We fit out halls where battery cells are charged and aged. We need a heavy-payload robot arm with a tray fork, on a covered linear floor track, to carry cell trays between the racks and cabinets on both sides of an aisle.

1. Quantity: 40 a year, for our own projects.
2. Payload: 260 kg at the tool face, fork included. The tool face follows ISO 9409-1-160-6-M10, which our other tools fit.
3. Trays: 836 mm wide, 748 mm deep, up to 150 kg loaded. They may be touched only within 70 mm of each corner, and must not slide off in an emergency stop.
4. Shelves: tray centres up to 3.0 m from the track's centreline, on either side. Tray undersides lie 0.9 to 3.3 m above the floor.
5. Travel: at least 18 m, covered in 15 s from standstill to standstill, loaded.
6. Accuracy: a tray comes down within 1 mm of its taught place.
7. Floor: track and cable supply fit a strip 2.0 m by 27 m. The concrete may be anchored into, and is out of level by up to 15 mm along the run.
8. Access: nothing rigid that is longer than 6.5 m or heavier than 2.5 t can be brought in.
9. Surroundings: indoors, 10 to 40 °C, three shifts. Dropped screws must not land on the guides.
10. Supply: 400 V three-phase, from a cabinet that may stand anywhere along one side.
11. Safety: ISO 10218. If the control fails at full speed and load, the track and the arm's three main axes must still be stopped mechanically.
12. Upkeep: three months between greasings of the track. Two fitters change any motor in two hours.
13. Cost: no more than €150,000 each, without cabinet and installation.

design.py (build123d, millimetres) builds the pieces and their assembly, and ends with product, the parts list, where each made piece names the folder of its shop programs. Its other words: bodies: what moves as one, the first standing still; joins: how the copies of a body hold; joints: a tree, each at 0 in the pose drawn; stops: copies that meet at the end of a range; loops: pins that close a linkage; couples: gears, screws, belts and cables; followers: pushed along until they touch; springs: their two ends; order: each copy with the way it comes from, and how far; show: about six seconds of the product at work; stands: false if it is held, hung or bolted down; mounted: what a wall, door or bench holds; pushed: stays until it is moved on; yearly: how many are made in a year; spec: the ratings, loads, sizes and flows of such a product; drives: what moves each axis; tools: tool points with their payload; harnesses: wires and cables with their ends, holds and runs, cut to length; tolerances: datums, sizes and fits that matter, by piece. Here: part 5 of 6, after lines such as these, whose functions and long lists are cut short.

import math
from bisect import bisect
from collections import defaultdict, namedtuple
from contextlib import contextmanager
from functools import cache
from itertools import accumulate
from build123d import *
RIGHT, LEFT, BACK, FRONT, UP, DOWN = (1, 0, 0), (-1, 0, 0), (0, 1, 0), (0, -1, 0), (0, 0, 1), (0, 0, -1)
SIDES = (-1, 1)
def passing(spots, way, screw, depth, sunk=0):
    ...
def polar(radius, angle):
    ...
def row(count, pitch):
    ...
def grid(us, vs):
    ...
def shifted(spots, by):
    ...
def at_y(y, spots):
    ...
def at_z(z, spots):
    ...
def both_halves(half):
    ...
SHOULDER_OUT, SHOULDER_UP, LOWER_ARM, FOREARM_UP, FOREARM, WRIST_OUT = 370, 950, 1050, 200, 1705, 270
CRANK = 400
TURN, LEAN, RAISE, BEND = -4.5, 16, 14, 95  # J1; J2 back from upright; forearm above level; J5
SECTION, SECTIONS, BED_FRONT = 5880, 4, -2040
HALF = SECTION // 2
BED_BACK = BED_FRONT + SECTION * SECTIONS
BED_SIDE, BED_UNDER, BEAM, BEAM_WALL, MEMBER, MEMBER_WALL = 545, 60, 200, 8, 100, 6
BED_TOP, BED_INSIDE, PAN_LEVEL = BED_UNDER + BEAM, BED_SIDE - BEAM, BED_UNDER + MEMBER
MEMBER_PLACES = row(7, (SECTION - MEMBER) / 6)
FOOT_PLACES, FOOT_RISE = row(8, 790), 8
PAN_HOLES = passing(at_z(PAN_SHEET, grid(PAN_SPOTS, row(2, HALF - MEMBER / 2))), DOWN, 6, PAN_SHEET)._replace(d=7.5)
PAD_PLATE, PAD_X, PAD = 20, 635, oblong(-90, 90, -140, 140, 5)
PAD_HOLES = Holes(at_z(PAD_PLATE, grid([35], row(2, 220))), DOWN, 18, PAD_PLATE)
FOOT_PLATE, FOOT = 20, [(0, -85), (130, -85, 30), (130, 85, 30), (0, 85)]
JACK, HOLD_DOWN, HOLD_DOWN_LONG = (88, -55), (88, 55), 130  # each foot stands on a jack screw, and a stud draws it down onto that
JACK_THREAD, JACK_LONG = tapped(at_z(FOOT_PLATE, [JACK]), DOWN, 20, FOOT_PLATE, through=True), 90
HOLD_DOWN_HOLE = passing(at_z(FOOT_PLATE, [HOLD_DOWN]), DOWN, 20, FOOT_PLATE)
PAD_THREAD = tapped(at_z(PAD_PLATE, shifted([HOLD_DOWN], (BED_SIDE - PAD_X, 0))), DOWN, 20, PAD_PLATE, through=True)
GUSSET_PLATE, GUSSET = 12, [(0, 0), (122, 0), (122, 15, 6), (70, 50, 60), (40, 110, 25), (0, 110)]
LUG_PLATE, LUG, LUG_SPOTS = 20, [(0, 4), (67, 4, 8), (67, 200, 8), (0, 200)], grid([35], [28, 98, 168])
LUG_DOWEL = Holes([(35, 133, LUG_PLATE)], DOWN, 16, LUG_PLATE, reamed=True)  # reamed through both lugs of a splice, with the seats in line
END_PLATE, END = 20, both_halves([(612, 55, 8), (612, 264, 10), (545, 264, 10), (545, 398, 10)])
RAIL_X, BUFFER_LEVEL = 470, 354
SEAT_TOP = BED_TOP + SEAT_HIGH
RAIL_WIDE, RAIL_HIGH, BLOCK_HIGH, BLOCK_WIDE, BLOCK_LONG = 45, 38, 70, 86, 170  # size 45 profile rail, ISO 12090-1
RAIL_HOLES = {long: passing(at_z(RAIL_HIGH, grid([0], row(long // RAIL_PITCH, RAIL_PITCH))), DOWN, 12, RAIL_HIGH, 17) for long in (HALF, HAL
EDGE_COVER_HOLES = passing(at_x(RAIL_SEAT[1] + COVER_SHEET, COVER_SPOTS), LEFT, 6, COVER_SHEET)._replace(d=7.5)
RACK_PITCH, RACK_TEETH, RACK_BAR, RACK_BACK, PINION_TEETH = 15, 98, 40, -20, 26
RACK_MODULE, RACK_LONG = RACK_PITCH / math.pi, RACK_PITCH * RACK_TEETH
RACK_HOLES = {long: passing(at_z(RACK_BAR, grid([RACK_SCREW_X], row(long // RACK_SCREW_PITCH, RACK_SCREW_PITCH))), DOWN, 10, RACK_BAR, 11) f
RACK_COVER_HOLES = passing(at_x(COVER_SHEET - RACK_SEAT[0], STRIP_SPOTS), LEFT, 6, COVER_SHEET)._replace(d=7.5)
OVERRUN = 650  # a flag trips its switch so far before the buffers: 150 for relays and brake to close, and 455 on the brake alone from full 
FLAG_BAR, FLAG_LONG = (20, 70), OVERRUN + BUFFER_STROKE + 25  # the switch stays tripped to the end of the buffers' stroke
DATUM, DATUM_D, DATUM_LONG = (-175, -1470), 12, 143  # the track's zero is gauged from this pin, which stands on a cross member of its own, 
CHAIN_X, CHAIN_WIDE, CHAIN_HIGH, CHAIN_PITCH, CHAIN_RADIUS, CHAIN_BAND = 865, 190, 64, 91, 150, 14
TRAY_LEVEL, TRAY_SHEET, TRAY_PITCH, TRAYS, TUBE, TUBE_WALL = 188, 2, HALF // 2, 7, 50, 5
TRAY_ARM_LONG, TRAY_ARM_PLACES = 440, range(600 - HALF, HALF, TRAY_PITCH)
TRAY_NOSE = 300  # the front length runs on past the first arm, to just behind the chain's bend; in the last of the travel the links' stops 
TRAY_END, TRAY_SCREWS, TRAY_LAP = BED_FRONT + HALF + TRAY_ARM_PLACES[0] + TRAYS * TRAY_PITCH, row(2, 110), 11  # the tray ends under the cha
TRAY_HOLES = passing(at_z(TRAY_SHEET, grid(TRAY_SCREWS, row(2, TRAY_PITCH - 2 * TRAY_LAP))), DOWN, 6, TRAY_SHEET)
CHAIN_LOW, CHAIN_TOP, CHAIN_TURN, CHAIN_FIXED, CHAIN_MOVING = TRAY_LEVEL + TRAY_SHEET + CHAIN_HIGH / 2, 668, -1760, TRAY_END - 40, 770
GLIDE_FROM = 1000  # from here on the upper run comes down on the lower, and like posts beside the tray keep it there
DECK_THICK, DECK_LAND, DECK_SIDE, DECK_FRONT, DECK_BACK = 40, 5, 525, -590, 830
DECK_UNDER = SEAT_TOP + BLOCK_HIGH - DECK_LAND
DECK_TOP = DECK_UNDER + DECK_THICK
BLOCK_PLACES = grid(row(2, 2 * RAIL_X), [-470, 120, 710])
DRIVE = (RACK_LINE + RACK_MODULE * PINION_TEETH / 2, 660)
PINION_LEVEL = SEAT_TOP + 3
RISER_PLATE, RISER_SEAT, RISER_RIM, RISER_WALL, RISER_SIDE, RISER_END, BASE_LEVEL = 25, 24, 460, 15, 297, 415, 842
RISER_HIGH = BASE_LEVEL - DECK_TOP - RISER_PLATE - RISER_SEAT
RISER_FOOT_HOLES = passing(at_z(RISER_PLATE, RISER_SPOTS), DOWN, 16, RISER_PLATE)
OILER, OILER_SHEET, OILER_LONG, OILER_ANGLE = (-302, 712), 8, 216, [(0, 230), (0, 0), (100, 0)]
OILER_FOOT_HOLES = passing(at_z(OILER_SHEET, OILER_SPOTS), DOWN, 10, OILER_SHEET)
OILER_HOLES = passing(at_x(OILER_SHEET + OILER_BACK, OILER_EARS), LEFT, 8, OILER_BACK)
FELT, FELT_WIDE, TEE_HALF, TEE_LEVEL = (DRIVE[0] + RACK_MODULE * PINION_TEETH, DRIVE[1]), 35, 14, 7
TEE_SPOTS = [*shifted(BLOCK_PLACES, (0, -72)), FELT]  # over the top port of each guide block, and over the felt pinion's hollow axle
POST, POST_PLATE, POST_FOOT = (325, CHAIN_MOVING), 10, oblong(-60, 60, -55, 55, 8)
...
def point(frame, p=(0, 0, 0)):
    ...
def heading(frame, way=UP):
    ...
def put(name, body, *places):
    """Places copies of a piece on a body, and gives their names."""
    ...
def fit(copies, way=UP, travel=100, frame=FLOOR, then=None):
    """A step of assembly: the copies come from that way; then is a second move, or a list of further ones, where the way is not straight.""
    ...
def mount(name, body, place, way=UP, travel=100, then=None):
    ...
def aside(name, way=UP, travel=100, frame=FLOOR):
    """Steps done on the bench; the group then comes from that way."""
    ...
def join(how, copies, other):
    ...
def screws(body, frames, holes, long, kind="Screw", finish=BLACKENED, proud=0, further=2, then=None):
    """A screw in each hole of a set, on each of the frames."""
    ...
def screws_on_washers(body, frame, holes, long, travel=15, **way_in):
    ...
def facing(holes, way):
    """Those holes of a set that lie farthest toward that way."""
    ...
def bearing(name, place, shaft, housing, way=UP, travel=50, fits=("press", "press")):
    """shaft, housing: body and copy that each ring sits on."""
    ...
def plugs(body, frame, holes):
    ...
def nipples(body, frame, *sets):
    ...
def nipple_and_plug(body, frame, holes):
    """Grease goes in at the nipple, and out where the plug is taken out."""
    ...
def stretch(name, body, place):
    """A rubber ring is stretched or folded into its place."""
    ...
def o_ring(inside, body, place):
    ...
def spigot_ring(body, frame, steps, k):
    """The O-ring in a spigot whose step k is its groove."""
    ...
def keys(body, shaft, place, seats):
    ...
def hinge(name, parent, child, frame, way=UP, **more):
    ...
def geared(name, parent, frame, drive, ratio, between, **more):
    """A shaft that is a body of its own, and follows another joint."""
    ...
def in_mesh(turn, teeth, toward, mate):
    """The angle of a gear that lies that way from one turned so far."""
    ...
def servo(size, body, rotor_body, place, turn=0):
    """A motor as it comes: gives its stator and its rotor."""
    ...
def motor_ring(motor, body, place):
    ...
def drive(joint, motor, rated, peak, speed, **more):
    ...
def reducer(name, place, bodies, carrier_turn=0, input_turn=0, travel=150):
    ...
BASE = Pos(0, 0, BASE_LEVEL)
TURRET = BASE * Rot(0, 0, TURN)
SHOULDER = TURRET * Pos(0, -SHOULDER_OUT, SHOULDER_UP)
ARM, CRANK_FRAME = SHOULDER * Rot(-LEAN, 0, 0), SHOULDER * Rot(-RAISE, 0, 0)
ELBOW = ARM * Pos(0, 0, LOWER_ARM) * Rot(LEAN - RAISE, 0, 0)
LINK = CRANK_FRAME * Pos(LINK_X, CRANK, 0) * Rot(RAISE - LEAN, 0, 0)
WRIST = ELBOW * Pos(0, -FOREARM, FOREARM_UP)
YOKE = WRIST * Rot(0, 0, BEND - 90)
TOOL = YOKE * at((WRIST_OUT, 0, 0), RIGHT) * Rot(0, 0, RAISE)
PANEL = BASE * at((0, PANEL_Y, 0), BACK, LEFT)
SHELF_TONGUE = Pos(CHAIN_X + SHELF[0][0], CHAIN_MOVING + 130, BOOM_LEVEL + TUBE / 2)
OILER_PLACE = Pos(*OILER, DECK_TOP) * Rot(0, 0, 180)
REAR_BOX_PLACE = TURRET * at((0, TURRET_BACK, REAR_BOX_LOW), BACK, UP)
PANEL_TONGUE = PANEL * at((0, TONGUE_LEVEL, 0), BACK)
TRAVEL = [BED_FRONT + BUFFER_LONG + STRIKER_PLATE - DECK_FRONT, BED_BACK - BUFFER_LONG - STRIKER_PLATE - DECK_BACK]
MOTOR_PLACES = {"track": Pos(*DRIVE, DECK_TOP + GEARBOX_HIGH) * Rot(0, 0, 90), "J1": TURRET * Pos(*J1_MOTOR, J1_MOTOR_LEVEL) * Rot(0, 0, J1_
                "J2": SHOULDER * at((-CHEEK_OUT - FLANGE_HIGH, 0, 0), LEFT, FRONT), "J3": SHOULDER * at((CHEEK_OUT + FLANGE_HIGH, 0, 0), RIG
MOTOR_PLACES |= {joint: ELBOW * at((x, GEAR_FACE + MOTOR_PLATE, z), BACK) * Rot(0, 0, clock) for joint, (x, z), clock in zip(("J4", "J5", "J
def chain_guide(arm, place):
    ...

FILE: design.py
def weld_section(number):
    """One length of bed: MAG welded, straightened and milled. It is levelled on its jack screws, which are then locked."""
    middle = Pos(0, BED_FRONT + SECTION * number + HALF, 0)
    halves = [middle, middle * Rot(0, 0, 180)]
    spots = [half * Pos(PAD_X, y, 0) for half in halves for y in FOOT_PLACES]
    fit(put("Floor pad", "bed", *spots))
    fit(put("Anchor", "bed", *(spot * Pos(*hole) for spot in spots for hole in PAD_HOLES.spots)))
    fit(put("Hold-down stud", "bed", *(spot * Pos(*PAD_THREAD.spots[0][:2], HOLD_DOWN_LONG + 1) for spot in spots)))
    with aside(f"bed section {number + 1}", UP, 400):
        places = MEMBER_PLACES + [DATUM[1] - middle.position.Y] * (number == 0)
        members = fit(put("Cross member", "bed", *(middle * Pos(0, y, BED_UNDER + MEMBER / 2) for y in places)))
        if number == 0:
            join("weld", mount("Datum pin", "bed", Pos(*DATUM, PAN_LEVEL)), members[-1])
        spine = mount("Middle beam", "bed", middle * Pos(0, 0, PAN_LEVEL + MEMBER / 2))
        join("weld", members, spine)
        join("weld", fit(put("Rack seat", "bed", *(middle * Pos(0, y, BED_TOP) for y in row(2, HALF)))), spine)
        for half in halves:
            beam = mount("Side beam", "bed", half * Pos(BED_SIDE - BEAM / 2, 0, BED_UNDER + BEAM / 2), RIGHT)
            join("weld", members, beam)
            join("weld", fit(put("Rail seat", "bed", *(half * Pos(RAIL_X, y, BED_TOP) for y in row(2, HALF)))), beam)
            side = half * Pos(BED_SIDE, 0, BED_UNDER)
            join("weld", fit(put("Foot", "bed", *(side * Pos(0, y, FOOT_RISE) for y in FOOT_PLACES)), RIGHT, frame=half), beam)
            join("weld", fit(put("Gusset", "bed", *(side * at((0, y + GUSSET_PLATE / 2, FOOT_RISE + FOOT_PLATE), FRONT) for y in FOOT_PLACES)), RIGHT, 150, half), beam)
            join("weld", fit(put("Splice lug", "bed", *(side * at((0, y, 0), FRONT) for y in (LUG_PLATE - HALF, HALF))), RIGHT, frame=half), beam)
            if half is middle:
                arms = fit(put("Tray arm", "bed", *(middle * Pos(BED_SIDE, y, TRAY_LEVEL - TUBE / 2) for y in TRAY_ARM_PLACES)), RIGHT)
                join("weld", arms, beam)
                for arm, y in zip(arms, TRAY_ARM_PLACES):
                    if middle.position.Y + y > GLIDE_FROM:
                        chain_guide(arm, middle * Pos(CHAIN_X, y, TRAY_LEVEL))
        pans = [half * Pos(0, y, PAN_LEVEL) for half in halves for y in row(2, HALF)]
        fit(put("Pan", "bed", *pans[:-1]) + put("Pan" if number else "Datum pan", "bed", pans[-1]), UP, 200)
        screws("bed", pans, PAN_HOLES, 10)
        soles = [half * Pos(BED_SIDE, y, BED_UNDER + FOOT_RISE) for half in halves for y in FOOT_PLACES]
        screws("bed", soles, JACK_THREAD, JACK_LONG, proud=PAD_PLATE + JACK_LONG - BED_UNDER - FOOT_RISE - FOOT_PLATE)
        fit(put("Nut M20", "bed", *(sole * at((*JACK, 0), DOWN) for sole in soles)), DOWN, 60)


def lay_staggered(name, xs, long, holes, screw):
    """A half length at each end, so that a whole one bridges every splice of the bed."""
    whole = [Pos(*spot, SEAT_TOP) for spot in grid(xs, range(BED_FRONT + long, BED_BACK, long))]
    halves = [Pos(*spot, SEAT_TOP) for spot in grid(xs, (BED_FRONT + long / 4, BED_BACK - long / 4))]
    copies = put(name, "bed", *whole)
    for first in (0, 1):
        fit(copies[first::2])
    fit(put(f"Short {name.lower()}", "bed", *halves))
    screws("bed", whole, holes[long], screw)
    screws("bed", halves, holes[long // 2], screw)


def lay_track():
    lug_holes = passing(at_y(0, both_halves(shifted(LUG_SPOTS, (BED_SIDE, BED_UNDER)))), FRONT, 16, LUG_PLATE)
    for number in range(SECTIONS):
        weld_section(number)
    splices = [Pos(0, BED_FRONT + SECTION * k + LUG_PLATE, 0) for k in range(1, SECTIONS)]
    screws("bed", splices, lug_holes, 55, "Bolt", "zinc steel")
    fit(put("Nut M16", "bed", *(splice * at((x, -2 * LUG_PLATE, z), FRONT) for splice in splices for x, _, z in lug_holes.spots)), FRONT, 25)
    out, up, _ = LUG_DOWEL.spots[0]
    for k, splice in enumerate(splices):
        for side, lug in zip(SIDES, (4 * k + 8, 4 * k + 5)):
            join("press", mount("Splice dowel", "bed", splice * at((side * (BED_SIDE + out), 0, BED_UNDER + up), FRONT), DOWN, 50), f"Splice lug-{lug}")
    fit(put("Nut M20", "bed", *(foot * Pos(*HOLD_DOWN_HOLE.spots[0]) for foot in PLACES["Foot"])), UP, 30)
    for side, end, (x, y), beam in zip(SIDES, TRAVEL, SWITCHES, (2, 2 * SECTIONS - 1)):
        join("weld", mount("Switch flag", "bed", Pos(x, y + end + side * (FLAG_LONG / 2 - OVERRUN), BED_TOP)), f"Side beam-{beam}")
    middles = [BED_FRONT + HALF * (k + 0.5) for k in range(2 * SECTIONS)]
    runs = [[Pos(0, y, BED_TOP) * Rot(0, 0, turn) * Pos(RAIL_X, 0, 0) for y in middles] for turn in (0, 180)]
    lay_staggered("Guide rail", (RAIL_X, -RAIL_X), HALF, RAIL_HOLES, 40)
    lay_staggered("Rack", [0], RACK_LONG, RACK_HOLES, 45)
    trays = [Pos(CHAIN_X, TRAY_END - TRAY_PITCH * (k + 0.5), TRAY_LEVEL) for k in range(TRAYS)]
    fit(put("Chain tray", "bed", *trays[:-1]) + put("Front chain tray", "bed", trays[-1] * Pos(0, -TRAY_NOSE / 2, 0)))
    free = [(x, y + tray.position.Y, z) for tray in trays for x, y, z in TRAY_HOLES.spots if y + tray.position.Y < CHAIN_FIXED]
    screws("bed", Pos(CHAIN_X, 0, TRAY_LEVEL), TRAY_HOLES._replace(spots=free), 12, "Button screw", "zinc steel")
    build_carriage()
    strips = [Pos(0, y, BED_TOP) * Rot(0, 0, 180) for y in middles]
    covers = put("Rack cover", "bed", *strips)
    fit(covers[:1], FRONT, HALF + 100)
    fit(covers[1:])
    screws("bed", strips, RACK_COVER_HOLES, 12, "Button screw", "zinc steel")
    for run in runs:
        fit(put("Edge cover", "bed", *run), RIGHT, 160, run[0])
        screws("bed", run, EDGE_COVER_HOLES, 12, "Button screw", "zinc steel")
    for end in (Pos(0, BED_FRONT, 0), Pos(0, BED_BACK, 0) * Rot(0, 0, 180)):
        with aside(f"end stop at {end.position.Y:.0f}", FRONT, 120, end):
            mount("End plate", "bed", end * at((0, 0, 0), FRONT))
            fit(put("Buffer plug", "bed", *(end * at((side * RAIL_X, -END_PLATE, BUFFER_LEVEL), BACK) for side in SIDES)), FRONT, 40, end)
            fit(put("Track buffer", "bed", *(end * at((side * RAIL_X, 0, BUFFER_LEVEL), BACK) for side in SIDES)), BACK, 30, end)
        screws("bed", end * Pos(0, LUG_PLATE, 0), lug_holes, 45, "Bolt", "zinc steel")

def build_carriage():
    fit(put("Guide block", "carriage", *(Pos(*place, SEAT_TOP) for place in BLOCK_PLACES)), FRONT, HALF)
    deck, gearbox = Pos(0, 0, DECK_UNDER), Pos(*DRIVE, DECK_TOP)
    felt = Pos(*FELT, PINION_LEVEL) * Rot(0, 0, in_mesh(0, PINION_TEETH, 0, PINION_TEETH))
    with aside("carriage plate"):
        mount("Carriage plate", "carriage", deck)
        for spot in SWITCHES:
            mount("Travel switch", "carriage", deck * Pos(*spot, DECK_THICK))
            mount("Switch nut", "carriage", deck * Pos(*spot, -5), DOWN, 30)
        for y, way in ((DECK_FRONT, FRONT), (DECK_BACK, BACK)):
            strikers = [deck * at((side * RAIL_X, y, 0), way, (-way[1], 0, 0)) for side in SIDES]
            fit(put("Striker", "carriage", *strikers), way)
            screws("carriage", strikers, STRIKER_HOLES, 40)
        fit(put("Felt axle", "carriage", deck * at((*FELT, 0), DOWN)) + put("Felt pinion", "felt pinion", felt), DOWN)
        with aside("lubricator bracket"):
            angle = mount("Lubricator angle", "carriage", OILER_PLACE)
            join("weld", mount("Lubricator gusset", "carriage", OILER_PLACE * at((0, OILER_LONG / 2 + OILER_SHEET, 0), FRONT), DOWN), angle)
        screws("carriage", OILER_PLACE, OILER_FOOT_HOLES, 25)
        fit([put(name, "carriage", OILER_PLACE)[0] for name in ("Lubricator", "Lubricator tank", "Lubricator gauge")], LEFT, 150)
        screws("carriage", OILER_PLACE, OILER_HOLES, 20)
        fit(put("Metering tee", "carriage", *(Pos(*spot, DECK_TOP) for spot in TEE_SPOTS)))
    screws("carriage", deck, DECK_BLOCK_HOLES, 40)
    with aside("track gearbox", UP, 150):
        fit([put(f"Gearbox {part}", body, gearbox)[0] for part, body in (("case", "carriage"), ("output", "pinion"), ("input", "track rotor"))])
        join("press", mount("Track pinion", "pinion", Pos(*DRIVE, PINION_LEVEL), DOWN), "Gearbox output-1")
    for way in (LEFT, RIGHT):
        screws("carriage", gearbox, facing(GEARBOX_FOOT_HOLES, way), 50, then=Vector(way) * 100)
    motor = servo("Large", "carriage", "track rotor", MOTOR_PLACES["track"], -90)
    join("press", "Gearbox input-1", motor[1])
    screws("carriage", MOTOR_PLACES["track"], motor_holes(LARGE), 35)
    JOINTS.append({"name": "track", "type": "slide", "on": "bed", "moves": "carriage", "at": [RAIL_X, 0, SEAT_TOP + RAIL_HIGH], "axis": BACK, "range": TRAVEL})
    STOPS.extend({"joint": "track", "at": end, "between": pair} for end, pair in zip(TRAVEL, (["Striker-1", "Track buffer-1"], ["Striker-4", "Track buffer-3"])))
    geared("pinion", "carriage", gearbox, "track", 360 / (RACK_PITCH * PINION_TEETH), ["Track pinion-1", "Rack-2"])
    geared("track rotor", "carriage", gearbox, "pinion", 10, ["Gearbox input-1", "Gearbox output-1"], unit=True)
    geared("felt pinion", "carriage", felt, "pinion", -1, ["Felt pinion-1", "Track pinion-1"])
    drive("pinion", motor, 465, 870, 1385)  # 7.5 kN rated and 14 kN at peak on the rack, at 1.5 m/s
    foot, level = Pos(0, 0, DECK_TOP), DECK_TOP + RISER_PLATE
    with aside("riser", UP, 600):
        sole = mount("Riser foot", "carriage", foot)
        walls = fit(put("Riser side", "carriage", *(Rot(0, 0, turn) * at((RISER_SIDE - RISER_WALL, 0, level), RIGHT) for turn in (0, 180))))
        walls = walls + fit(put("Riser end", "carriage", *(Rot(0, 0, turn) * at((0, RISER_END, level), FRONT) for turn in (0, 180))), UP, 450)
        join("weld", walls, sole)
        join("weld", walls, mount("Riser top", "carriage", Pos(0, 0, level + RISER_HIGH)))
    for way in (LEFT, RIGHT, FRONT, BACK):
        screws("carriage", foot, facing(RISER_FOOT_HOLES, way), 50, further=500 * abs(way[1]) + 2, then=Vector(way) * 200)
    post = Pos(*POST, DECK_TOP)
    with aside("chain bracket", UP, 600):
        parts = [mount("Post foot", "carriage", post), mount("Chain post", "carriage", post * Pos(0, 0, POST_PLATE)),
                 mount("Chain boom", "carriage", Pos(POST[0] - TUBE / 2, CHAIN_MOVING, BOOM_LEVEL)), mount("Chain shelf", "carriage", Pos(CHAIN_X, CHAIN_MOVING, BOOM_LEVEL + TUBE / 2)),
                 mount("Shelf tongue", "carriage", SHELF_TONGUE)]
        for part, onto in zip(parts[1:], parts):
            join("weld", part, onto)
        join("weld", parts[1:3], mount("Boom gusset", "carriage", at((POST[0] + TUBE / 2, CHAIN_MOVING - SHELF_PLATE / 2, BOOM_LEVEL - TUBE / 2), BACK)))
    screws("carriage", post, POST_FOOT_HOLES, 25)
    fit(put("Energy chain", "carriage", Pos(CHAIN_X, 0, 0)) + put("Chain anchor", "bed", Pos(CHAIN_X, 0, 0)))
    screws("bed", Pos(CHAIN_X, 0, 0), CHAIN_HOLES[0], 12, "Button screw", "zinc steel")
    screws("carriage", Pos(CHAIN_X, 0, 0), CHAIN_HOLES[1], 12)


def build_j1_stop():
    middle = BASE * Pos(0, *STOP_AXIS)
    with aside("stop slider"):
        slider = mount("Stop slider", "stop slider", middle * Pos(0, 0, -SLIDER_PLATE / 2))
        tubes = [mount("Crush tube", "stop slider", middle * at((side * SLIDER_HALF, 0, 0), (side, 0, 0))) for side in SIDES]
        join("weld", tubes, slider)
    mount("Stop rod", "carriage", middle * at((0, 0, 0), RIGHT), UP, 2 * CRADLE_HALF + 10)
    screws("carriage", BASE, CRADLE_HOLES, 20)
    hinge("J1 stop", "carriage", "stop slider", middle, RIGHT, type="slide", range=[-SLIDER_TRAVEL, SLIDER_TRAVEL])
    STOPS.extend({"joint": "J1 stop", "at": side * SLIDER_TRAVEL, "between": [tube, "Base-1"]} for side, tube in zip(SIDES, tubes))


def build_base():
    mount("Base", "carriage", BASE)
    fit(put("Eye bolt", "carriage", *(BASE * Pos(x, y, z - 1) * Rot(0, 0, math.copysign(45, -x)) for x, y, z in facing(BASE_EYE_HOLES, FRONT).spots)))
    seat = BASE * Pos(0, 0, BASE_HIGH)
    build_j1_stop()
    case, carrier = fit(put("J1 case", "carriage", seat) + put("J1 carrier", "turret", seat * Rot(0, 0, TURN)), UP, 150, seat)
    screws("carriage", seat, J1_CASE_HOLES, 110)
    centre = TURRET * Pos(0, 0, TURRET_UNDER + 4)
    with aside("centre gear"):  # the reducer's input comes loose, and stands on the press's table while the gear goes on
        sleeve = mount("J1 input", "J1 centre gear", seat * Rot(0, 0, TURN))
        join("press", mount("Centre gear", "J1 centre gear", centre), sleeve)
    o_ring(PIPE_SEAT - 1, "turret", seat * Pos(0, 0, J1_CARRIER[1][1][0] + GROOVE_WIDE / 2))
    o_ring(J1_RING, "turret", seat * Pos(0, 0, J1_HIGH - GROOVE_DEEP / 2))
    with aside("turret", UP, 200):
        turret = mount("Turret", "turret", TURRET)
        join("press", mount("Stop pin", "turret", TURRET * at((*DOG, LUG_UNDER), DOWN)), turret)
    join("glue", mount("Cable pipe", "turret", TURRET * Pos(0, 0, BASE_HIGH - 15), UP, 200), turret)
    screws("turret", TURRET, TURRET_FLOOR_HOLES, 90)
    nipple_and_plug("turret", TURRET, TURRET_GREASE)
    for heel, name in zip(TURRET_BRACKETS, ("Cable bracket", "Cable stay")):
        bracket("turret", TURRET, heel, name)
    for side in SIDES:
        join("press", mount("Port grommet", "turret", TURRET * at((side * (CHEEK_OUT - 4), *TURRET_PORT), (side, 0, 0))), "Turret-1")
    for spot, way in POST_BUFFERS:
        fit(put("Arm buffer", "turret", TURRET * at(spot, way)), way, 15, TURRET, then=(0, 0, 200))
    build_rear_box()
    place, turn = MOTOR_PLACES["J1"], in_mesh(0, J1_WHEEL, 90 + J1_CLOCK, J1_PINION) + 90 - J1_CLOCK
    motor_ring(LARGE, "turret", place)
    with aside("J1 motor", UP, 500):
        motor = servo("Large", "turret", "J1 rotor", place, turn)
        pinion = place * Pos(0, 0, -MOTOR_SHOULDER - J1_PINION_LONG) * Rot(0, 0, turn)
        cap = pinion * at((0, 0, J1_PINION_RECESS), DOWN)
        mount("J1 pinion", "J1 rotor", pinion, DOWN)
        mount("Pinion cap", "J1 rotor", cap, UP, 20)
        screws("J1 rotor", cap, PINION_CAP_HOLE, 20, "Countersunk screw")
    screws("turret", place, motor_holes(LARGE), 35)
    hinge("J1", "carriage", "turret", seat, range=[-180 - TURN, 180 - TURN])
    geared("J1 centre gear", "turret", centre, "J1", -J1_RATIO, [sleeve, carrier], unit=True)
    geared("J1 rotor", "turret", place, "J1 centre gear", -J1_WHEEL / J1_PINION, ["J1 pinion-1", "Centre gear-1"])
    drive("J1", motor, 4900, 12000, 100)
    stops = [TURRET * stop_plane(x).location for x in STOP_PLACES]
    fit(put("Arm buffer", "turret", *stops), UP, 30, stops[0])
    for holes in LIFT_HOLES:
        screws("turret", TURRET, holes, 60, proud=32)
    for y, way in ((-REAR_BOX_LONG / 2, UP), (REAR_BOX_LONG / 2 + REAR_BOX_SHEET, DOWN)):
        end, face = REAR_BOX_PLACE * at((0, y, 0), FRONT), REAR_BOX_SHEET * (way == UP)
        mount("Rear box end", "turret", end, way, 30)
        screws("turret", end, REAR_END_HOLES._replace(spots=[(u, v, face) for u, v, _ in REAR_END_HOLES.spots], way=-Vector(way)), 12, "Button screw", "zinc steel")


def bracket(body, frame, seat, name="Cable bracket", travel=450):
    mount(name, body, frame * at(*seat), UP, travel)
    screws(body, frame * at(*seat), *(STAY_HOLES, 14) if name == "Cable stay" else (BRACKET_HOLES, 10), further=travel)


def build_rear_box():
    across = REAR_BOX_PLACE * at((0, 0, 0), FRONT)
    with aside("rear box", UP, 100, REAR_BOX_PLACE):
        box = mount("Rear box", "turret", REAR_BOX_PLACE)
        join("weld", mount("Rear box bar", "turret", REAR_BOX_PLACE * Pos(0, 0, REAR_BOX_SHEET)), box)
        tongues = put("Rear box tongue", "turret", *(REAR_BOX_PLACE * at((REAR_TONGUE_UP, lane, REAR_BOX_SHEET), RIGHT) for lane in REAR_LANES))
        join("weld", fit(tongues, UP, 50, REAR_BOX_PLACE), box)
        lid = mount("Rear box lid", "turret", REAR_BOX_PLACE, UP, 300)
        join("weld", lid, box)
        for stay, wall in zip(REAR_STAYS, (box, lid, lid, lid)):
            join("weld", mount("Rear box stay", "turret", across * stay, UP, REAR_BOX_LONG + 10), wall)
    screws("turret", TURRET, TURRET_BOX_HOLES, 30)
    stretch("Box grommet", "turret", REAR_BOX_PLACE)


def taper_bearing(name, place, shaft, housing, shim=True, shield="shield"):
    """Packed with grease, and closed by a shield that is clamped to the cone."""
    bearing(name, place, shaft, housing)
    mount(f"{name} {shield}", shaft[0], place)
    if shim:
        mount(f"{name} shim", shaft[0], place * Pos(0, 0, BEARINGS[name][0].wide + SHIELD))


def link_bearings(end, body, pin):
    for side in SIDES:
        taper_bearing("Link", LINK * at((side * (LINK_THICK / 2 - LINK_BEARING.wide), 0, end), (side, 0, 0)), (body, pin), ("link", "Rear link-1"),
                      shim=side < 0, shield="end shield" if side < 0 else "shield")


def cap_screw(steps, body, place):
    thick = steps[0][-1][0]
    screws(body, place, passing([(0, 0, thick)], DOWN, 12, thick), thick + 16)


def link_pin(name, body, frame, casting):
    place = frame * at((0, CRANK, 0), RIGHT)
    join("press", mount(name, body, place, UP, 190), casting)
    screws(body, place, LINK_PIN_HOLES[name], 35)
    return place


def build_shoulder():
    with aside("lower arm", UP, 700, ARM):
        arm = mount("Lower arm", "lower arm", ARM)
        for seat in LOWER_ARM_BRACKETS:
            bracket("lower arm", ARM, seat)
        for seat in arm_buffer_seats():
            mount("Arm buffer", "lower arm", ARM * seat.location, UP, 30)
        bearing("Hub", ARM * at((HUB_FACE - HUB_BEARING[2], 0, 0), RIGHT), ("crank", "Crank-1"), ("lower arm", arm), fits=(None, "press"))
        with aside("crank and link", RIGHT, 80, ARM):
            mount("Rear link", "link", LINK)
            nipples("link", LINK, *LINK_GREASE)
            link_bearings(0, "crank", "Link pin-1")
            link_bearings(LOWER_ARM, "upper arm", "Upper link pin-1")
            link_pin("Link pin", "crank", CRANK_FRAME, mount("Crank", "crank", CRANK_FRAME, RIGHT))
            pin_end = CRANK_FRAME * at((LINK_END, CRANK, 0), LEFT, DOWN)
            mount("Link cap", "crank", pin_end, UP, 15, then=(250, 0, 0))
            cap_screw(LINK_CAP, "crank", pin_end)
    for side, joint, body, limits, speed in ((-1, "J2", "lower arm", [LEAN - 75, LEAN + 75], 105), (1, "J3", "crank", [RAISE - 75, RAISE + 136], 95)):
        seat = SHOULDER * at((side * DISC_X, 0, 0), (side, 0, 0), FRONT)
        flange, turn = seat * Pos(0, 0, J2_LONG), -side * (LEAN if side < 0 else RAISE)
        case, carrier = fit(put("Shoulder case", body, seat * Rot(0, 0, turn)) + put("Shoulder carrier", "turret", seat), UP, 200, seat)
        screws(body, seat * Rot(0, 0, turn), J2_CASE_HOLES, 45)
        spigot_ring("turret", seat, J2_CARRIER, 3)
        with aside(f"{joint} flange", UP, 100, seat):
            cover = mount("Motor flange", "turret", flange)
            join("press", mount("Anchor pin", "turret", flange * Pos(0, -side * BALANCER_UP)), cover)
            screws("turret", flange, facing(ANCHOR_HOLES, (0, -side, 0)), 40)
        screws("turret", flange, FLANGE_RIM_HOLES, 50)
        screws("turret", flange, FLANGE_HUB_HOLES, 70)
        nipple_and_plug("turret", flange, FLANGE_GREASE)
        place = MOTOR_PLACES[joint]
        motor_ring(LARGE, "turret", place)
        with aside(f"{joint} motor", UP, 260, place):
            motor = servo("Large", "turret", f"{joint} rotor", place)
            socket = place * Pos(0, 0, -FLANGE_HIGH - J2_LONG)
            gear = mount("Shoulder input", f"{joint} rotor", socket, DOWN)
            screws(f"{joint} rotor", socket, J2_INPUT_HOLE, 160)
        screws("turret", place, motor_holes(LARGE), 35)
        # Each range is the axis's own; the controller also keeps the forearm from 61 below to 69 above square to the lower arm, short of its two buffers
        hinge(joint, "turret", body, SHOULDER * Pos(side * CHEEK_IN, 0, 0), RIGHT, range=limits)
        geared(f"{joint} rotor", "turret", place, joint, side * J2_RATIO, [gear, case], unit=True)
        drive(joint, motor, 7800, 19500, speed)


def build_elbow():
    with aside("upper arm", UP, 500, ARM):
        mount("Upper arm", "upper arm", ELBOW)
        nipples("upper arm", ELBOW, ELBOW_GREASE)
        bracket("upper arm", ELBOW, UPPER_ARM_BRACKETS[0], travel=30)
        for k, side in enumerate(SIDES):
            taper_bearing("Elbow", ELBOW * at((side * (ELBOW_HALF - ELBOW_BEARING[2]), 0, 0), (side, 0, 0)), ("lower arm", f"Elbow pin-{k + 1}"), ("upper arm", "Upper arm-1"))
    for side in SIDES:
        place = ARM * at((0, 0, LOWER_ARM), (side, 0, 0))
        mount("Elbow pin", "lower arm", place, UP, 200)
        screws("lower arm", place, ELBOW_PIN_HOLES, 30)
    pin, sleeve_end = link_pin("Upper link pin", "upper arm", ELBOW, "Upper arm-1"), LINK_SLEEVE[0][0][0]
    join("glue", mount("Link sleeve", "upper arm", pin, DOWN, 70, then=(0, -250, 0)), "Upper arm-1")
    screws("upper arm", pin, passing([(0, 0, sleeve_end)], UP, 12, LINK_TIP[0] - sleeve_end), 30)
    hinge("elbow", "lower arm", "upper arm", ELBOW, RIGHT)
    hinge("link foot", "crank", "link", LINK, RIGHT)
    LOOPS.append({"between": ["link", "upper arm"], "at": point(LINK, (0, 0, LOWER_ARM)), "axis": heading(LINK, RIGHT)})
    box = ELBOW * at((SIDE_BOX_X, SIDE_BOX_Y, FOREARM_UP - 60), LEFT, UP)
    with aside("side box", UP, 100, box):
        hood = mount("Side box", "upper arm", box)
        join("weld", mount("Side box end", "upper arm", box * at((0, -SIDE_BOX_LONG / 2, 0), FRONT), UP, 30), hood)
    screws("upper arm", box, SIDE_BOX_HOLES, 10)


def eye_bearing(pivot, pin, eye, grease):
    """A needle bearing between two seals, with its nipple; their lips look outward, and let the spent grease on to the thrust washers."""
    bearing("Eye", pivot * at((-EYE_BEARING[2] / 2, 0, 0), RIGHT), pin, eye, UP, 70)
    for side in SIDES:
        join("press", mount("Eye seal", eye[0], pivot * at((side * (EYE_WIDE / 2 - EYE_SEAL_SUNK), 0, 0), (-side, 0, 0)), DOWN, 20), eye[1])
    nipples(eye[0], pivot * at((-EYE_PLATE / 2, 0, 0), RIGHT), grease)


def build_balancer(number, side):
    hand = "left" if side < 0 else "right"
    can, rod = f"{hand} can", f"{hand} rod"
    up, back = polar(LOWER_ARM, LEAN)
    top = SHOULDER * Pos(side * BALANCER_X, back, up) * Rot(-math.degrees(math.atan2(back, up - BALANCER_UP)), 0, 0)
    low, end, out = top * Pos(0, 0, -BALANCER_LONG), top * Pos(0, 0, CAN_END), (side, 0, 0)
    piston, pins = low * Pos(0, 0, ROD_FROM + ROD_LONG), {"lower arm": top * at((0, 0, 0), out), "turret": low * at((0, 0, 0), out)}
    for body, pin in pins.items():
        mount("Eye washer", body, pin * Pos(0, 0, -EYE_SHOULDER), UP, 60)
    with aside(f"{hand} balancer", out, 80, top):
        tube = mount("Can tube", can, end * Pos(0, 0, CAN_LID + 12))
        head = mount("Can head", can, top * Pos(0, 0, CAN_TOP))
        join("weld", [head, mount("Can ring", can, end * Pos(0, 0, CAN_LID), DOWN)], tube)
        eye = mount("Can eye", can, top * at((-EYE_PLATE / 2, 0, 0), RIGHT), BACK)
        join("weld", [head, mount("Lifting tab", can, top * at((side * 24 - TAB_PLATE / 2, 0, 56), RIGHT), BACK)], eye)
        inward, forward = polar(CAN_D / 2, PEG_ANGLE)
        join("weld", fit(put("Can peg", can, *(top * at((-side * inward, -forward, z), (-side, 0, 0)) for z in PEG_PLACES)), FRONT, 50, top), tube)
        eye_bearing(top, ("lower arm", f"Elbow pin-{number}"), (can, eye), CAN_EYE_GREASE)
        with aside(f"{hand} spring pack", DOWN, 650, top):  # closed under a press
            lid = mount("Can cap", can, end)
            join("press", mount("Rod bush", can, end, DOWN), lid)
            mount("Rod gland", can, end, DOWN)
            screws(can, end, GLAND_HOLES, 16)
            for name, step in SPRING_STEPS.items():
                seat = top * Pos(0, 0, SPRING_SEAT + step)
                COILS.append({"copy": mount(name, can, seat, UP, 600), "from": [can, point(seat)], "to": [rod, point(piston, (0, 0, -step))]})
            mount("Piston rod", rod, low * Pos(0, 0, ROD_FROM), DOWN, 650)
            mount("Piston", rod, piston)
            screws(rod, piston, passing([(0, 0, 18)], DOWN, 20, 18), 60)
            mount("Stud", rod, low * Pos(0, 0, ROD_FROM + 40), DOWN)
            eye = mount("Rod eye", rod, low * at((-EYE_PLATE / 2, 0, 0), RIGHT), FRONT)
            eye_bearing(low, ("turret", f"Anchor pin-{number}"), (rod, eye), ROD_EYE_GREASE)
        screws(can, end, CAN_CAP_HOLES, 30)
    for body, pin in pins.items():
        with aside(f"{hand} cap on the {body}", UP, 15, pin):
            mount("Pin cap", body, pin * Pos(0, 0, EYE_BEARING[2] / 2))
            mount("Eye washer", body, pin * Pos(0, 0, EYE_SHOULDER - EYE_WASHER[2]), DOWN, 15)
        cap_screw(PIN_CAP, body, pin * Pos(0, 0, EYE_BEARING[2] / 2))
    hinge(f"{hand} balancer pivot", "lower arm", can, top, RIGHT)
    hinge(f"{hand} balancer stroke", can, rod, end, DOWN, type="slide", range=[-15, 190])
    LOOPS.append({"between": [rod, "turret"], "at": point(low), "axis": heading(low, RIGHT)})

def build_idler(body, x, turn):
    place = YOKE * at((x, 0, 0), DOWN) * Rot(0, 0, turn)
    with aside(body, UP, 130, place):
        shaft = mount("Idler shaft", body, place)
        for z in (IDLER_SEAT[0], IDLER_SEAT[0] + IDLER_BEARING[2]):
            bearing("Idler", place * Pos(0, 0, z), (body, shaft), ("yoke", "Yoke-1"), UP, 70)
        keys(body, shaft, place, IDLER_KEYS)
        join("press", mount("Small mitre gear", body, place, DOWN), shaft)
        washered(body, place * at((0, 0, IDLER_TIP), DOWN), [(0, 0)], 8)
    washered("yoke", YOKE * at((x, 0, -IDLER_SEAT[1]), DOWN), KEEPER_SPOTS, 10, "Button screw")
    return place


def washered(body, place, spots, long, kind="Screw"):
    fit(put("Gear washer", body, *(place * Pos(*spot) for spot in spots)), UP, 40, place)
    screws(body, place, passing(at_z(WASHER[2], spots), DOWN, 5, WASHER[2]), long, kind)


def nose_screws():
    """The J5 carrier's screws come in from the side, under the flare; those behind the yoke are passed along their pocket from its open end."""
    hidden, *free = J5_CLUSTER_SPOTS.items()
    ways = [([spot], [Vector(*polar(J5_CLUSTER_R, 40)) - Vector(*spot), polar(250, 55)]) for spot in hidden[1]] + [(spots, polar(150, middle)) for middle, spots in free]
    for spots, then in ways:
        screws_on_washers("wrist", WRIST, NOSE_HOLES._replace(spots=at_z(NOSE_TOP - NOSE_FLOOR, spots)), 35, 56, further=21, then=then)


def build_wrist():
    nose, along = WRIST * at((0, J4_FACE, 0), FRONT), WRIST * at((0, 0, 0), BACK)
    _, j4_carrier, j4_input = reducer("J4", nose, ("upper arm", "wrist", "J4 shaft"))
    screws("upper arm", nose, J4_CASE_HOLES, 80)
    ring_seat, j6_seat, half_tooth = YOKE * Pos(0, 0, J5_FACE), YOKE * at((J6_FACE, 0, 0), RIGHT), 180 / SMALL_MITRE[0]
    first = half_tooth + BEND - 90
    second = in_mesh(first, IDLER_WHEEL, 0, IDLER_PINION)
    with aside("wrist housing", FRONT, 150, WRIST):
        mount("Wrist housing", "wrist", WRIST)
        join("press", mount("Idler seal", "wrist", WRIST * at((0, 0, NOSE_UNDER + IDLER_SEAL[2]), DOWN)), "Wrist housing-1")
        plugs("wrist", WRIST, NECK_GREASE)
        with aside("quill", BACK, 320, WRIST):
            quill = mount("Quill", "J5 shaft", along)
            bearing("Neck", along * Pos(0, 0, NECK_SHOULDER), ("J5 shaft", quill), ("wrist", "Wrist housing-1"), UP, 250)
            mount("Neck spacer", "wrist", along * Pos(0, 0, NECK_SHOULDER + NECK_BEARING[2]), UP, 250)
            bearing("Neck", along * Pos(0, 0, NECK_BEARING_END - NECK_BEARING[2]), ("J5 shaft", quill), ("wrist", "Wrist housing-1"), UP, 100)
            for z, way in ((QUILL[1][0][0], DOWN), (QUILL[1][2][0], UP)):
                cup = put("Spindle bearing outer", "J5 shaft", along * Pos(0, 0, z))
                fit(cup + put("Spindle bearing cage", "J5 shaft", along * Pos(0, 0, z)), way, 50, along)
                join("press", cup, quill)
            keys("J5 shaft", quill, along, QUILL_KEYS)
            join("press", mount("Large mitre gear", "J5 shaft", along, DOWN), quill)
            mount("Thrust bearing", "J6 rotor", along * Pos(0, 0, SMALL_MITRE[4]), DOWN)
            spindle = mount("Spindle", "J6 rotor", along, DOWN, 420)
            mount("Thrust washer", "J6 rotor", along * Pos(0, 0, QUILL[0][-1][0] + 0.05))
            join("snap", mount("Circlip", "J6 rotor", along * Pos(0, 0, SPINDLE_GROOVE[0] + 0.05)), spindle)
            keys("J6 rotor", spindle, along, SPINDLE_KEYS)
            join("press", mount("Small mitre gear", "J6 rotor", along, DOWN), spindle)
            washered("J6 rotor", along * at((0, 0, IDLER_TIP), DOWN), [(0, 0)], 8)
    for side in SIDES:  # the neck's screws come in from above and below, behind the nose
        screws_on_washers("wrist", WRIST, NECK_HOLES._replace(spots=[spot for spot in NECK_HOLES.spots if side * spot[2] > 0]), 50, then=(0, 0, side * 200))
    mount("Yoke", "yoke", YOKE, RIGHT, 300)
    for holes in YOKE_GREASE:
        plugs("yoke", YOKE, holes)
    with aside("J5 reducer", UP, 130, WRIST):
        j5_case, _, j5_input = reducer("J5", ring_seat, ("yoke", "wrist", "J5 input"), 90 - BEND, 180 / BIG_MITRE[0] + 90 - BEND)
        spigot_ring("wrist", ring_seat, J5_CARRIER, 1)
        join("press", mount("Large mitre gear", "J5 input", WRIST * Rot(0, 0, 180 / BIG_MITRE[0]), DOWN), j5_input)
    screws("yoke", ring_seat, J5_CASE_HOLES, 50)
    nose_screws()
    o_ring(J5_RING, "yoke", ring_seat * Pos(0, 0, J5_BAND - GROOVE_DEEP / 2))
    mount("J5 cover", "yoke", ring_seat * Pos(0, 0, J5_BAND))
    screws("yoke", ring_seat * Pos(0, 0, J5_BAND), J5_COVER_HOLES, 20)
    plugs("yoke", ring_seat * Pos(0, 0, J5_BAND), J5_COVER_PLUG)
    idlers = [build_idler("J6 first idler", 0, first), build_idler("J6 second idler", IDLER_X, second)]
    for k, (gear, body) in enumerate((("Idler wheel", "J6 first idler"), ("Idler pinion", "J6 second idler"))):
        join("press", mount(gear, body, idlers[k] * Pos(0, 0, IDLER_GEAR_AT)), f"Idler shaft-{k + 1}")
    mount("Oval cover", "yoke", YOKE * Pos(0, 0, YOKE_UNDER - OVAL_PLATE), DOWN)
    screws("yoke", YOKE * Pos(0, 0, YOKE_UNDER - OVAL_PLATE), OVAL_HOLES, 20)
    plugs("yoke", YOKE * Pos(0, 0, YOKE_UNDER - OVAL_PLATE), OVAL_GREASE)
    with aside("J6 reducer", UP, 100, j6_seat):
        _, j6_carrier, j6_input = reducer("J6", j6_seat, ("yoke", "flange", "J6 input"), RAISE, half_tooth - second - 90)
        spigot_ring("yoke", j6_seat, J6_CASE, 1)
        join("press", mount("Small mitre gear", "J6 input", j6_seat * Pos(0, 0, IDLER_X - J6_FACE) * Rot(0, 0, half_tooth - second - 90), DOWN), j6_input)
    screws("yoke", j6_seat, J6_CASE_HOLES, 60)
    mount("Tool flange", "flange", TOOL * Pos(0, 0, -TOOL_FLANGE_THICK))
    screws("flange", TOOL * Pos(0, 0, -TOOL_FLANGE_THICK), TOOL_FLANGE_HOLES, 30)

    line = ELBOW * at((0, 0, FOREARM_UP), BACK)
    for name, body, steady, around in (("J6 tube", "J6 rotor", "Core", ("J5 shaft", "Core cushion-1")), ("J5 tube", "J5 shaft", "Steady", ("J4 shaft", "Steady cushion-1"))):
        with aside(name, UP, 2100, line):
            tube = mount(name, body, line * Pos(0, 0, TUBES[name][2]))
            bearing(steady, line * Pos(0, 0, STEADY_PLACE), (body, tube), around, UP, 1000, ("glue", "glue"))
            stretch(f"{steady} cushion", around[0], line * Pos(0, 0, STEADY_PLACE))
    mount("J4 tube", "J4 shaft", line * Pos(0, 0, TUBES["J4 tube"][2]), UP, 2100)
    with aside("J4 wheel", BACK, 200, ELBOW):
        wheel = ELBOW * at((0, J4_PLANE, FOREARM_UP), FRONT)
        bearing("J4 wheel", wheel * Pos(0, 0, 6), ("J4 shaft", mount("J4 wheel", "J4 shaft", wheel)), ("upper arm", "Upper arm-1"), UP, 80, ("press", "glue"))
        join("snap", mount("Snap ring", "J4 shaft", wheel * Pos(0, 0, J4_WHEEL_GROOVE[0] + 0.05)), "J4 wheel-1")
        keys("J4 shaft", "J4 wheel-1", wheel, J4_WHEEL_KEYS)
        join("press", mount("Wheel seal", "J4 shaft", wheel * Pos(0, 0, J4_WHEEL[1][0][0]), DOWN), "J4 wheel-1")
    with aside("J5 wheel", BACK, 200, ELBOW):
        wheel = ELBOW * at((0, J5_PLANE, FOREARM_UP), FRONT)
        bearing("J5 wheel", wheel * Pos(0, 0, -34), ("J5 shaft", mount("J5 wheel", "J5 shaft", wheel)), ("upper arm", "Motor plate-1"), DOWN, 50, ("press", "glue"))
        keys("J5 shaft", "J5 wheel-1", wheel, J5_WHEEL_KEYS)
    lid, motors = ELBOW * at((0, GEAR_FACE, 0), BACK, LEFT), {}
    join("press", fit(put("Dowel", "upper arm", *(lid * Pos(*spot, -18) for spot in GEAR_CASE_PINS)), UP, 30, lid), "Upper arm-1")
    mount("Motor plate", "upper arm", lid)
    screws("upper arm", lid, MOTOR_PLATE_HOLES, 35)
    nipple_and_plug("upper arm", lid, MOTOR_PLATE_GREASE)
    for joint, (x, z), clock, plane in zip(("J4", "J5", "J6"), WRIST_MOTORS, WRIST_CLOCKS, (J4_PLANE, J5_PLANE, None)):
        place = MOTOR_PLACES[joint]
        if plane:
            turn = in_mesh(0, WRIST_WHEEL, math.degrees(math.atan2(FOREARM_UP - z, x)), WRIST_PINION) - clock
            motor_ring(SMALL, "upper arm", place)
            with aside(f"{joint} motor", UP, 120, place):
                motors[joint] = servo("Small", "upper arm", f"{joint} rotor", place, turn)
                join("press", mount(f"{joint} pinion", f"{joint} rotor", place * Pos(0, 0, plane - GEAR_FACE - MOTOR_PLATE) * Rot(0, 0, turn), DOWN), motors[joint][1])
        else:
            motors[joint] = servo("Small", "upper arm", f"{joint} rotor", place, -clock)
        screws("upper arm", place, motor_holes(SMALL), 30, further=300)

    hinge("J4", "upper arm", "wrist", nose, range=[-360, 360])
    hinge("J5", "wrist", "yoke", ring_seat, range=[-125 - BEND, 125 - BEND])
    hinge("J6", "yoke", "flange", j6_seat, range=[-360 - RAISE, 360 - RAISE])
    spur = WRIST_WHEEL / WRIST_PINION
    geared("J4 shaft", "upper arm", nose, "J4", -WRIST_RATIO, [j4_input, j4_carrier], unit=True)
    geared("J4 rotor", "upper arm", MOTOR_PLACES["J4"], "J4 shaft", spur, ["J4 pinion-1", "J4 wheel-1"])
    geared("J5 input", "wrist", ring_seat, "J5", -WRIST_RATIO, [j5_input, j5_case], unit=True)
    geared("J5 shaft", "wrist", along, "J5 input", -1, ["Large mitre gear-1", "Large mitre gear-2"])
    # The J5 motor also turns with J4, and the J6 motor with J4 and J5, one turn of its tube for each of theirs. The controller adds these shares; a couple has one drive
    geared("J5 rotor", "upper arm", MOTOR_PLACES["J5"] * Pos(0, 0, 12), "J5 shaft", -spur, ["J5 pinion-1", "J5 wheel-1"])
    geared("J6 input", "yoke", j6_seat, "J6", -J6_RATIO, [j6_input, j6_carrier], unit=True)
    geared("J6 second idler", "yoke", idlers[1], "J6 input", -1, ["Small mitre gear-3", "Small mitre gear-4"])
    geared("J6 first idler", "yoke", idlers[0], "J6 second idler", -IDLER_PINION / IDLER_WHEEL, ["Idler wheel-1", "Idler pinion-1"])
    geared("J6 rotor", "upper arm", along * Pos(0, 0, 39), "J6 first idler", -1, ["Small mitre gear-1", "Small mitre gear-2"])
    drive("J4", motors["J4"], 1900, 4500, 120)
    drive("J5", motors["J5"], 1900, 4500, 120, **{"with": "J4"})
    drive("J6", motors["J6"], 1000, 2400, 200, **{"with": "J5"})


def build_panel():
    for joint in ("J2", "J3"):
        mount("Cable hook", "turret", MOTOR_PLACES[joint] * at(HOOK_AT, FRONT), UP, 30)
    face, board = PANEL * Pos(0, 0, PANEL_SHEET), PANEL * at((*BOARD, -STANDOFF), DOWN)
    with aside("connector panel", UP, TONGUE + 10, PANEL):
        panel = mount("Connector panel", "carriage", PANEL)
        join("weld", mount("Panel tongue", "carriage", PANEL_TONGUE, BACK), panel)
        screws("carriage", PANEL, EARTH_HOLE, 10, "Button screw", "zinc steel", proud=EARTH_LUG)
        for name, spots, holes in (("Power socket", [*SOCKETS][:2], SOCKET_HOLES[SIZE_24B]), ("Panel socket", [*SOCKETS][2:], SOCKET_HOLES[SIZE_10B]),
                                   ("Battery box", [BATTERY], EAR_SCREW_HOLES), ("Port cover", PORT_COVERS, EAR_SCREW_HOLES)):
            places = [face * Pos(*spot) for spot in spots]
            fit(put(name, "carriage", *places), UP, 50, PANEL)
            screws("carriage", places, holes, 8)
        fit(put("Air port plug", "carriage", *(face * Pos(*spot) for spot in AIR_PORTS)), UP, 50, PANEL)
        fit(put("Standoff", "carriage", *(board * Pos(*spot, -STANDOFF) for spot in BOARD_SPOTS)), UP, 30, board)
        mount("Junction board", "carriage", board)
        screws("carriage", board, BOARD_HOLES, 6)
    screws("carriage", PANEL, PANEL_HOLES, 16)
    hatch = BASE * at((HATCH_X, 0, 0), LEFT, FRONT)
    mount("Hatch lid", "carriage", hatch)
    screws("carriage", hatch, HATCH_HOLES, 16)


def tray_rest(name, place):
    with aside(f"{name.lower()} {len(PLACES[name]) + 1}", BACK, 20, place):
        rest = mount(name, "flange", place)
        join("press", fit(put("Rest sleeve", "flange", *(place * at((0, 0, z), BACK) for z in REST_SPOTS)), FRONT, 15, place), rest)
    for holes in REST_HOLES:
        screws("flange", place, holes, 20)


def build_fork():
    join("press", mount("Dowel", "flange", TOOL * Pos(*TOOL_DOWEL, -17)), "Tool flange-1")
    with aside("fork frame", UP, 100, TOOL):
        mount("Fork adapter", "flange", TOOL)
        mount("Fork frame", "flange", TOOL * Pos(0, 0, ADAPTER_PLATE))
        screws("flange", TOOL, ADAPTER_FRAME_HOLES, 40)
    screws("flange", TOOL, ADAPTER_HOLES, 35)
    for side in SIDES:
        place = TOOL * Pos(side * (FRAME_WIDE + FORK_BAR) / 2, 0, 0)
        with aside(f"tine {side + 2}", (side, 0, 0), 50, TOOL):  # TIG welded
            tine = mount("Tine", "flange", place)
            stile = mount("Fork stile", "flange", place, BACK)
            join("weld", [tine, stile], mount("Brace", "flange", place * at((min(0, side * BRACE_BAR[0]), TINE_TOP, STILE_DEEP + BRACE_RUN), RIGHT, DOWN), BACK, 350))
            join("weld", tine, stile)
            for name, end in zip(("Tray rest", "Mirrored tray rest")[::side], (at((0, TINE_TOP, REST_HEEL)), at((0, TINE_TOP, TINE_LONG), DOWN, LEFT))):
                tray_rest(name, place * end)
        screws("flange", place, STILE_HOLES[side], 45)


def install_robot():
    """The arm is built and wired on the floor, and craned onto the riser against the locating bar."""
    mount("Locating bar", "carriage", BASE * Pos(0, LOCATOR_Y, 0))
    screws("carriage", BASE * Pos(0, LOCATOR_Y, 0), LOCATOR_HOLES, 25)
    with aside("robot"):
        build_base()
        build_shoulder()
        build_elbow()
        build_wrist()
        build_balancer(1, -1)
        build_balancer(2, 1)
        build_panel()
    for way in (LEFT, RIGHT, FRONT, BACK):
        screws("carriage", BASE, facing(BASE_HOLES, way), 70, then=Vector(way) * 300)
    for hood, socket in (("Power hood", "Power socket"), ("Signal hood", "Panel socket")):
        for k, place in enumerate(PLACES[socket], 1):
            join("snap", mount(hood, "carriage", place * Pos(0, 0, SOCKET_HIGH), UP, 40), f"{socket}-{k}")


lay_track()
install_robot()
build_fork()


# ================================================================ wiring
# Supply rails, all from the controller's cabinet and through the energy chain:
#   400 V three-phase from seven servo amplifiers, each with its breaker: track, J1, J2, J3 at 18 A (45 A and 25 kW peak) on 4 mm2; J4, J5, J6 at 9.5 A (24 A peak) on 1.5 mm2.
#   24 V, 7 A, from the brake relays: seven spring-applied brakes. The two-channel stop circuit drops the amplifiers' contactor and these relays.
#   24 V, 0.3 A, from the axis card, on two pairs of the trunk: the junction board's fuse and converter, whose 5 V, 2 A feeds the arm's six serial absolute encoders.
#   5 V, 0.2 A, from the axis card: the track's encoder, on 0.5 mm2. 24 V, 0.2 A, from the safety card: the two travel switches, each to a two-channel overtravel input of its own.
#   6 V from the battery box on the panel, through the junction board and its fuse: it keeps the arm's encoders counting while the cabinet is off.
# Sockets on the panel: RM1 feeds J1, J2 and J4; RM2 feeds J3, J5 and J6; RP1 carries the arm's feedback. The track's motor and switches have their own cables.
# Each motor has its own earth core, and the base has one to a screw on the panel; the bed is bonded on site at a splice bolt
# Every feedback line runs as a twisted pair under a screen. The screens' drains have contacts of their own, from each encoder's case through the junction board and RP1 to the cabinet;
# the board's plated mounting holes and brass standoffs bond them to the earthed panel.
FEEDS = {"RM1": ("J1", "J2", "J4"), "RM2": ("J3", "J5", "J6")}
AXES = sorted(joint for joints in FEEDS.values() for joint in joints)
SOCKET_PLACES = {name: PANEL * Pos(*spot, PANEL_SHEET) for name, spot in zip((*FEEDS, "RP1"), SOCKETS)}
TRUNK = ["+24V", "0V", *(f"{joint}_{line}" for joint in AXES for line in "AB"), "+24V", "0V", "SCREEN"]
ENCODER_COLOURS = ("red", "black", "white", "green", "orange", "grey", "bare drain")


def motor_of(joint):
    return SMALL if joint in AXES[3:] else LARGE


def power_cores(joint):
    """Net, colour, mm2 and amps of a motor's phases, earth and brake."""
    size, amps = (4, 18) if motor_of(joint) is LARGE else (1.5, 9.5)
    return [*((f"{joint}_{phase}", colour, size, amps) for phase, colour in zip("UVW", ("brown", "black", "grey"))), ("PE", "green-yellow", size, 0),
            (f"{joint}_BRAKE", "red", 0.75, 1), (f"{joint}_BRAKE_RETURN", "blue", 0.75, 1)]


def encoder_nets(joint):
    return ["+5V", "0V", f"{joint}_A", f"{joint}_B", "VBAT", "0V", "SCREEN"]


def cable(kind, d, start, end, cores):
    return {"kind": kind, "d": d, "from": start, "to": end, "cores": [[net, str(k + 1), str(k + 1), colour, amps] for k, (net, colour, *_, amps) in enumerate(cores)]}


def encoder_cores(joint):
    return [(net, colour, 0.2 * (net != "SCREEN")) for net, colour in zip(encoder_nets(joint), ENCODER_COLOURS)]


def trunk_cores():
    return [(net, {"+24V": "red", "0V": "black", "SCREEN": ENCODER_COLOURS[-1]}.get(net, ENCODER_COLOURS[2 + k % 2]), 0.15 * (net != "SCREEN")) for k, net in enumerate(TRUNK)]


def end_on(copy, by, frame, spot, out, **more):
    return {"on": copy, "by": by, "at": point(frame, spot), "out": heading(frame, out)} | more


def motor_ends(joint, angled=None):
    frame, (power, encoder) = MOTOR_PLACES[joint], motor_sockets(motor_of(joint))
    stator = DRIVES[[*MOTOR_PLACES].index(joint)]["by"][0]
    return {f"{joint} power": end_on(stator, "M23 6", frame, power, FRONT, keyed="by length and label", **({"exit": heading(frame, angled)} if angled else {})),
            f"{joint} encoder": end_on(stator.replace("stator", "cap"), "M12 8", frame, encoder, FRONT, keyed="by length and label")}


def socket_end(name):
    socket = f"Power socket-{name[-1]}" if name in FEEDS else "Panel socket-1"
    return end_on("Connector panel-1", "heavy-duty 24", SOCKET_PLACES[name], (0, 0, -SOCKET_DEEP), DOWN, drawn=socket, fitted_in_place=True, amps=40, mm2=6, keyed="code pins")


def tie(copy, frame, spot, along=UP, **more):
    return {"tie": copy, "at": point(frame, spot), "along": heading(frame, along)} | more


def run(start, end, frame=FLOOR, *spots, **more):
    return {"via": [start, CUT_LENGTHS.get(f"{start} to {end}", 0), *(point(frame, spot) for spot in spots), end]} | more


def arm_harness():
    """From the panel up the hollow J1 axis, over the J2 axis into the lower arm, and over the elbow axis to the wrist motors."""
    ends = {name: socket_end(name) for name in FEEDS} | {f"X{k + 1}": {"board": "Junction board-1", "ref": f"J{k + 1}", "keyed": "by label"} for k in range(len(AXES))}
    for joint, angled in zip(AXES, (LEFT, DOWN, DOWN, RIGHT, DOWN, DOWN)):
        ends |= motor_ends(joint, angled)
    stay = TURRET * at(*TURRET_BRACKETS[1]) * Rot(0, -STAY_LEAN, 0)
    holds = {"base": tie("Panel tongue-1", PANEL, (0, TONGUE_LEVEL + TONGUE_PLATE + J1_BUNDLE / 2, 20 - TONGUE), after="Panel tongue-1"),
             "turret": tie("Cable bracket-1", TURRET * at(*TURRET_BRACKETS[0]), (-J1_BUNDLE / 2, 0, TIE_AT)),
             "stay": tie("Cable stay-1", stay, (STAY_SHEET + ARM_BUNDLE / 2, 0, STAY_LONG - 20))}
    for k, (name, frame, seat) in enumerate(zip(("foot", "head", "elbow"), (ARM, ARM, ELBOW), LOWER_ARM_BRACKETS + UPPER_ARM_BRACKETS)):
        holds[name] = tie(f"Cable bracket-{k + 2}", frame * at(*seat), (-ARM_BUNDLE / 2, 0, TIE_AT), after="@lower arm" if frame is ARM else "@upper arm")
    for k, (name, tongue) in enumerate(zip(("box in", "box out"), PLACES["Rear box tongue"]), 1):
        holds[name] = tie(f"Rear box tongue-{k}", tongue, (0, TIE_AT - 10, STRAP_SHEET + MOTOR_BUNDLE / 2), BACK)
    runs = [run(name, "base", cover="braid") for name in FEEDS] + [run(name, "base") for name in ends if name[0] == "X"]
    runs += [run("base", "turret", BASE, (0, 40, 125), (0, 0, 260)),  # bare and greased, so that each wire twists by itself, over its whole length
             run("turret", "box in", TURRET, (-70, -10, 570), (-175, 50, 560), (-195, 160, 560), (-130, 245, 595), (-75, 290, 622), cover="sleeve"),
             run("box in", "box out", TURRET, (20, 440, 590), (150, 425, 575), (205, 475, 565), (150, 525, 565), (-40, 520, 585), (-120, 450, 600), cover="sleeve"),
             run("box out", "J1 power", TURRET, (-125, 295, 625), (-200, 200, 644), cover="sleeve"), run("box out", "J1 encoder", TURRET, (-112, 295, 628), (-190, 200, 690), (-228, 110, 705)),
             run("turret", "stay", TURRET, (-28, -115, 570), cover="grey braid"),
             run("stay", "foot", SHOULDER, (-45, -45, 0), cover=ARM_COVER), run("foot", "head", cover="grey braid"),
             run("head", "elbow", ELBOW, (-25, -20, -60), (-30, 50, 0), (-110, 190, -50), cover=ARM_COVER)]
    for k, (side, joint) in enumerate(zip(SIDES, ("J2", "J3"))):
        motor, hook = MOTOR_PLACES[joint], f"{joint} hook"
        holds[hook] = tie(f"Cable hook-{k + 1}", motor * Pos(*HOOK_AT), (0, -HOOK_OUT - 4 - MOTOR_BUNDLE / 2, 25), after=f"Cable hook-{k + 1}")
        inside = [(70, 15, 560), (170, 15, 575), (220, -60, 605), (228, -150, 630), (275, *TURRET_PORT), (380, -270, 680), (425, -350, 765)]
        runs += [run("turret", hook, TURRET, *((side * x, y, z) for x, y, z in inside), cover="sleeve"),
                 run(hook, f"{joint} power", cover="sleeve"), run(hook, f"{joint} encoder", motor, (22, -178, 200), (10, -170, 275))]
    under = [(-212, 580, 5), (-140, 690, -45), (60, 725, -25)]  # between the J5 motor and the rear link's sweep
    runs += [run("elbow", "J4 power", ELBOW, *under, (230, 740, -5), cover="sleeve"), run("elbow", "J4 encoder", ELBOW, *under, (290, 795, 40))]
    runs += [run("elbow", "J5 power", cover="sleeve"), run("elbow", "J5 encoder", ELBOW, (-245, 640, 20), (-265, 775, 40))]
    runs += [run("elbow", "J6 power", ELBOW, (-205, 530, 90), (-160, 610, 190), cover="sleeve"), run("elbow", "J6 encoder", ELBOW, (-215, 600, 110), (-195, 780, 190))]
    wires = [[net, f"{name}.{6 * n + k + 1}", f"{joint} power.{k + 1}", f"{size} mm2 {colour} PTFE flex 600 V", amps]
             for name, joints in FEEDS.items() for n, joint in enumerate(joints) for k, (net, colour, size, amps) in enumerate(power_cores(joint))]
    cables = [cable("3x2x0.14 screened robot cable for torsion", 5, f"X{k + 1}", f"{joint} encoder", encoder_cores(joint)) for k, joint in enumerate(AXES)]
    return {"name": "Arm", "after": "@J1 motor", "ends": ends, "holds": holds, "runs": runs, "wires": wires, "cables": cables}

def panel_harnesses():
    board = lambda ref: {"board": "Junction board-1", "ref": ref}
    return [{"name": "Feedback link", "after": "Junction board-1", "ends": {"X7": board("J7"), "RP1": socket_end("RP1")},
             "runs": [run("X7", "RP1", PANEL, (40, 140, -95))], "cables": [cable("8x2x0.25 screened cable", 8, "X7", "RP1", trunk_cores())]},
            {"name": "Battery", "after": "Junction board-1", "ends": {"X8": board("J8"), "cells": end_on("Battery box-1", "lead", PANEL, (*BATTERY, -1), DOWN)},
             "runs": [run("X8", "cells")], "wires": [["+6V", "X8.1", "cells.1", "AWG24 red", 0.1], ["0V", "X8.2", "cells.2", "AWG24 black", 0.1]]}]
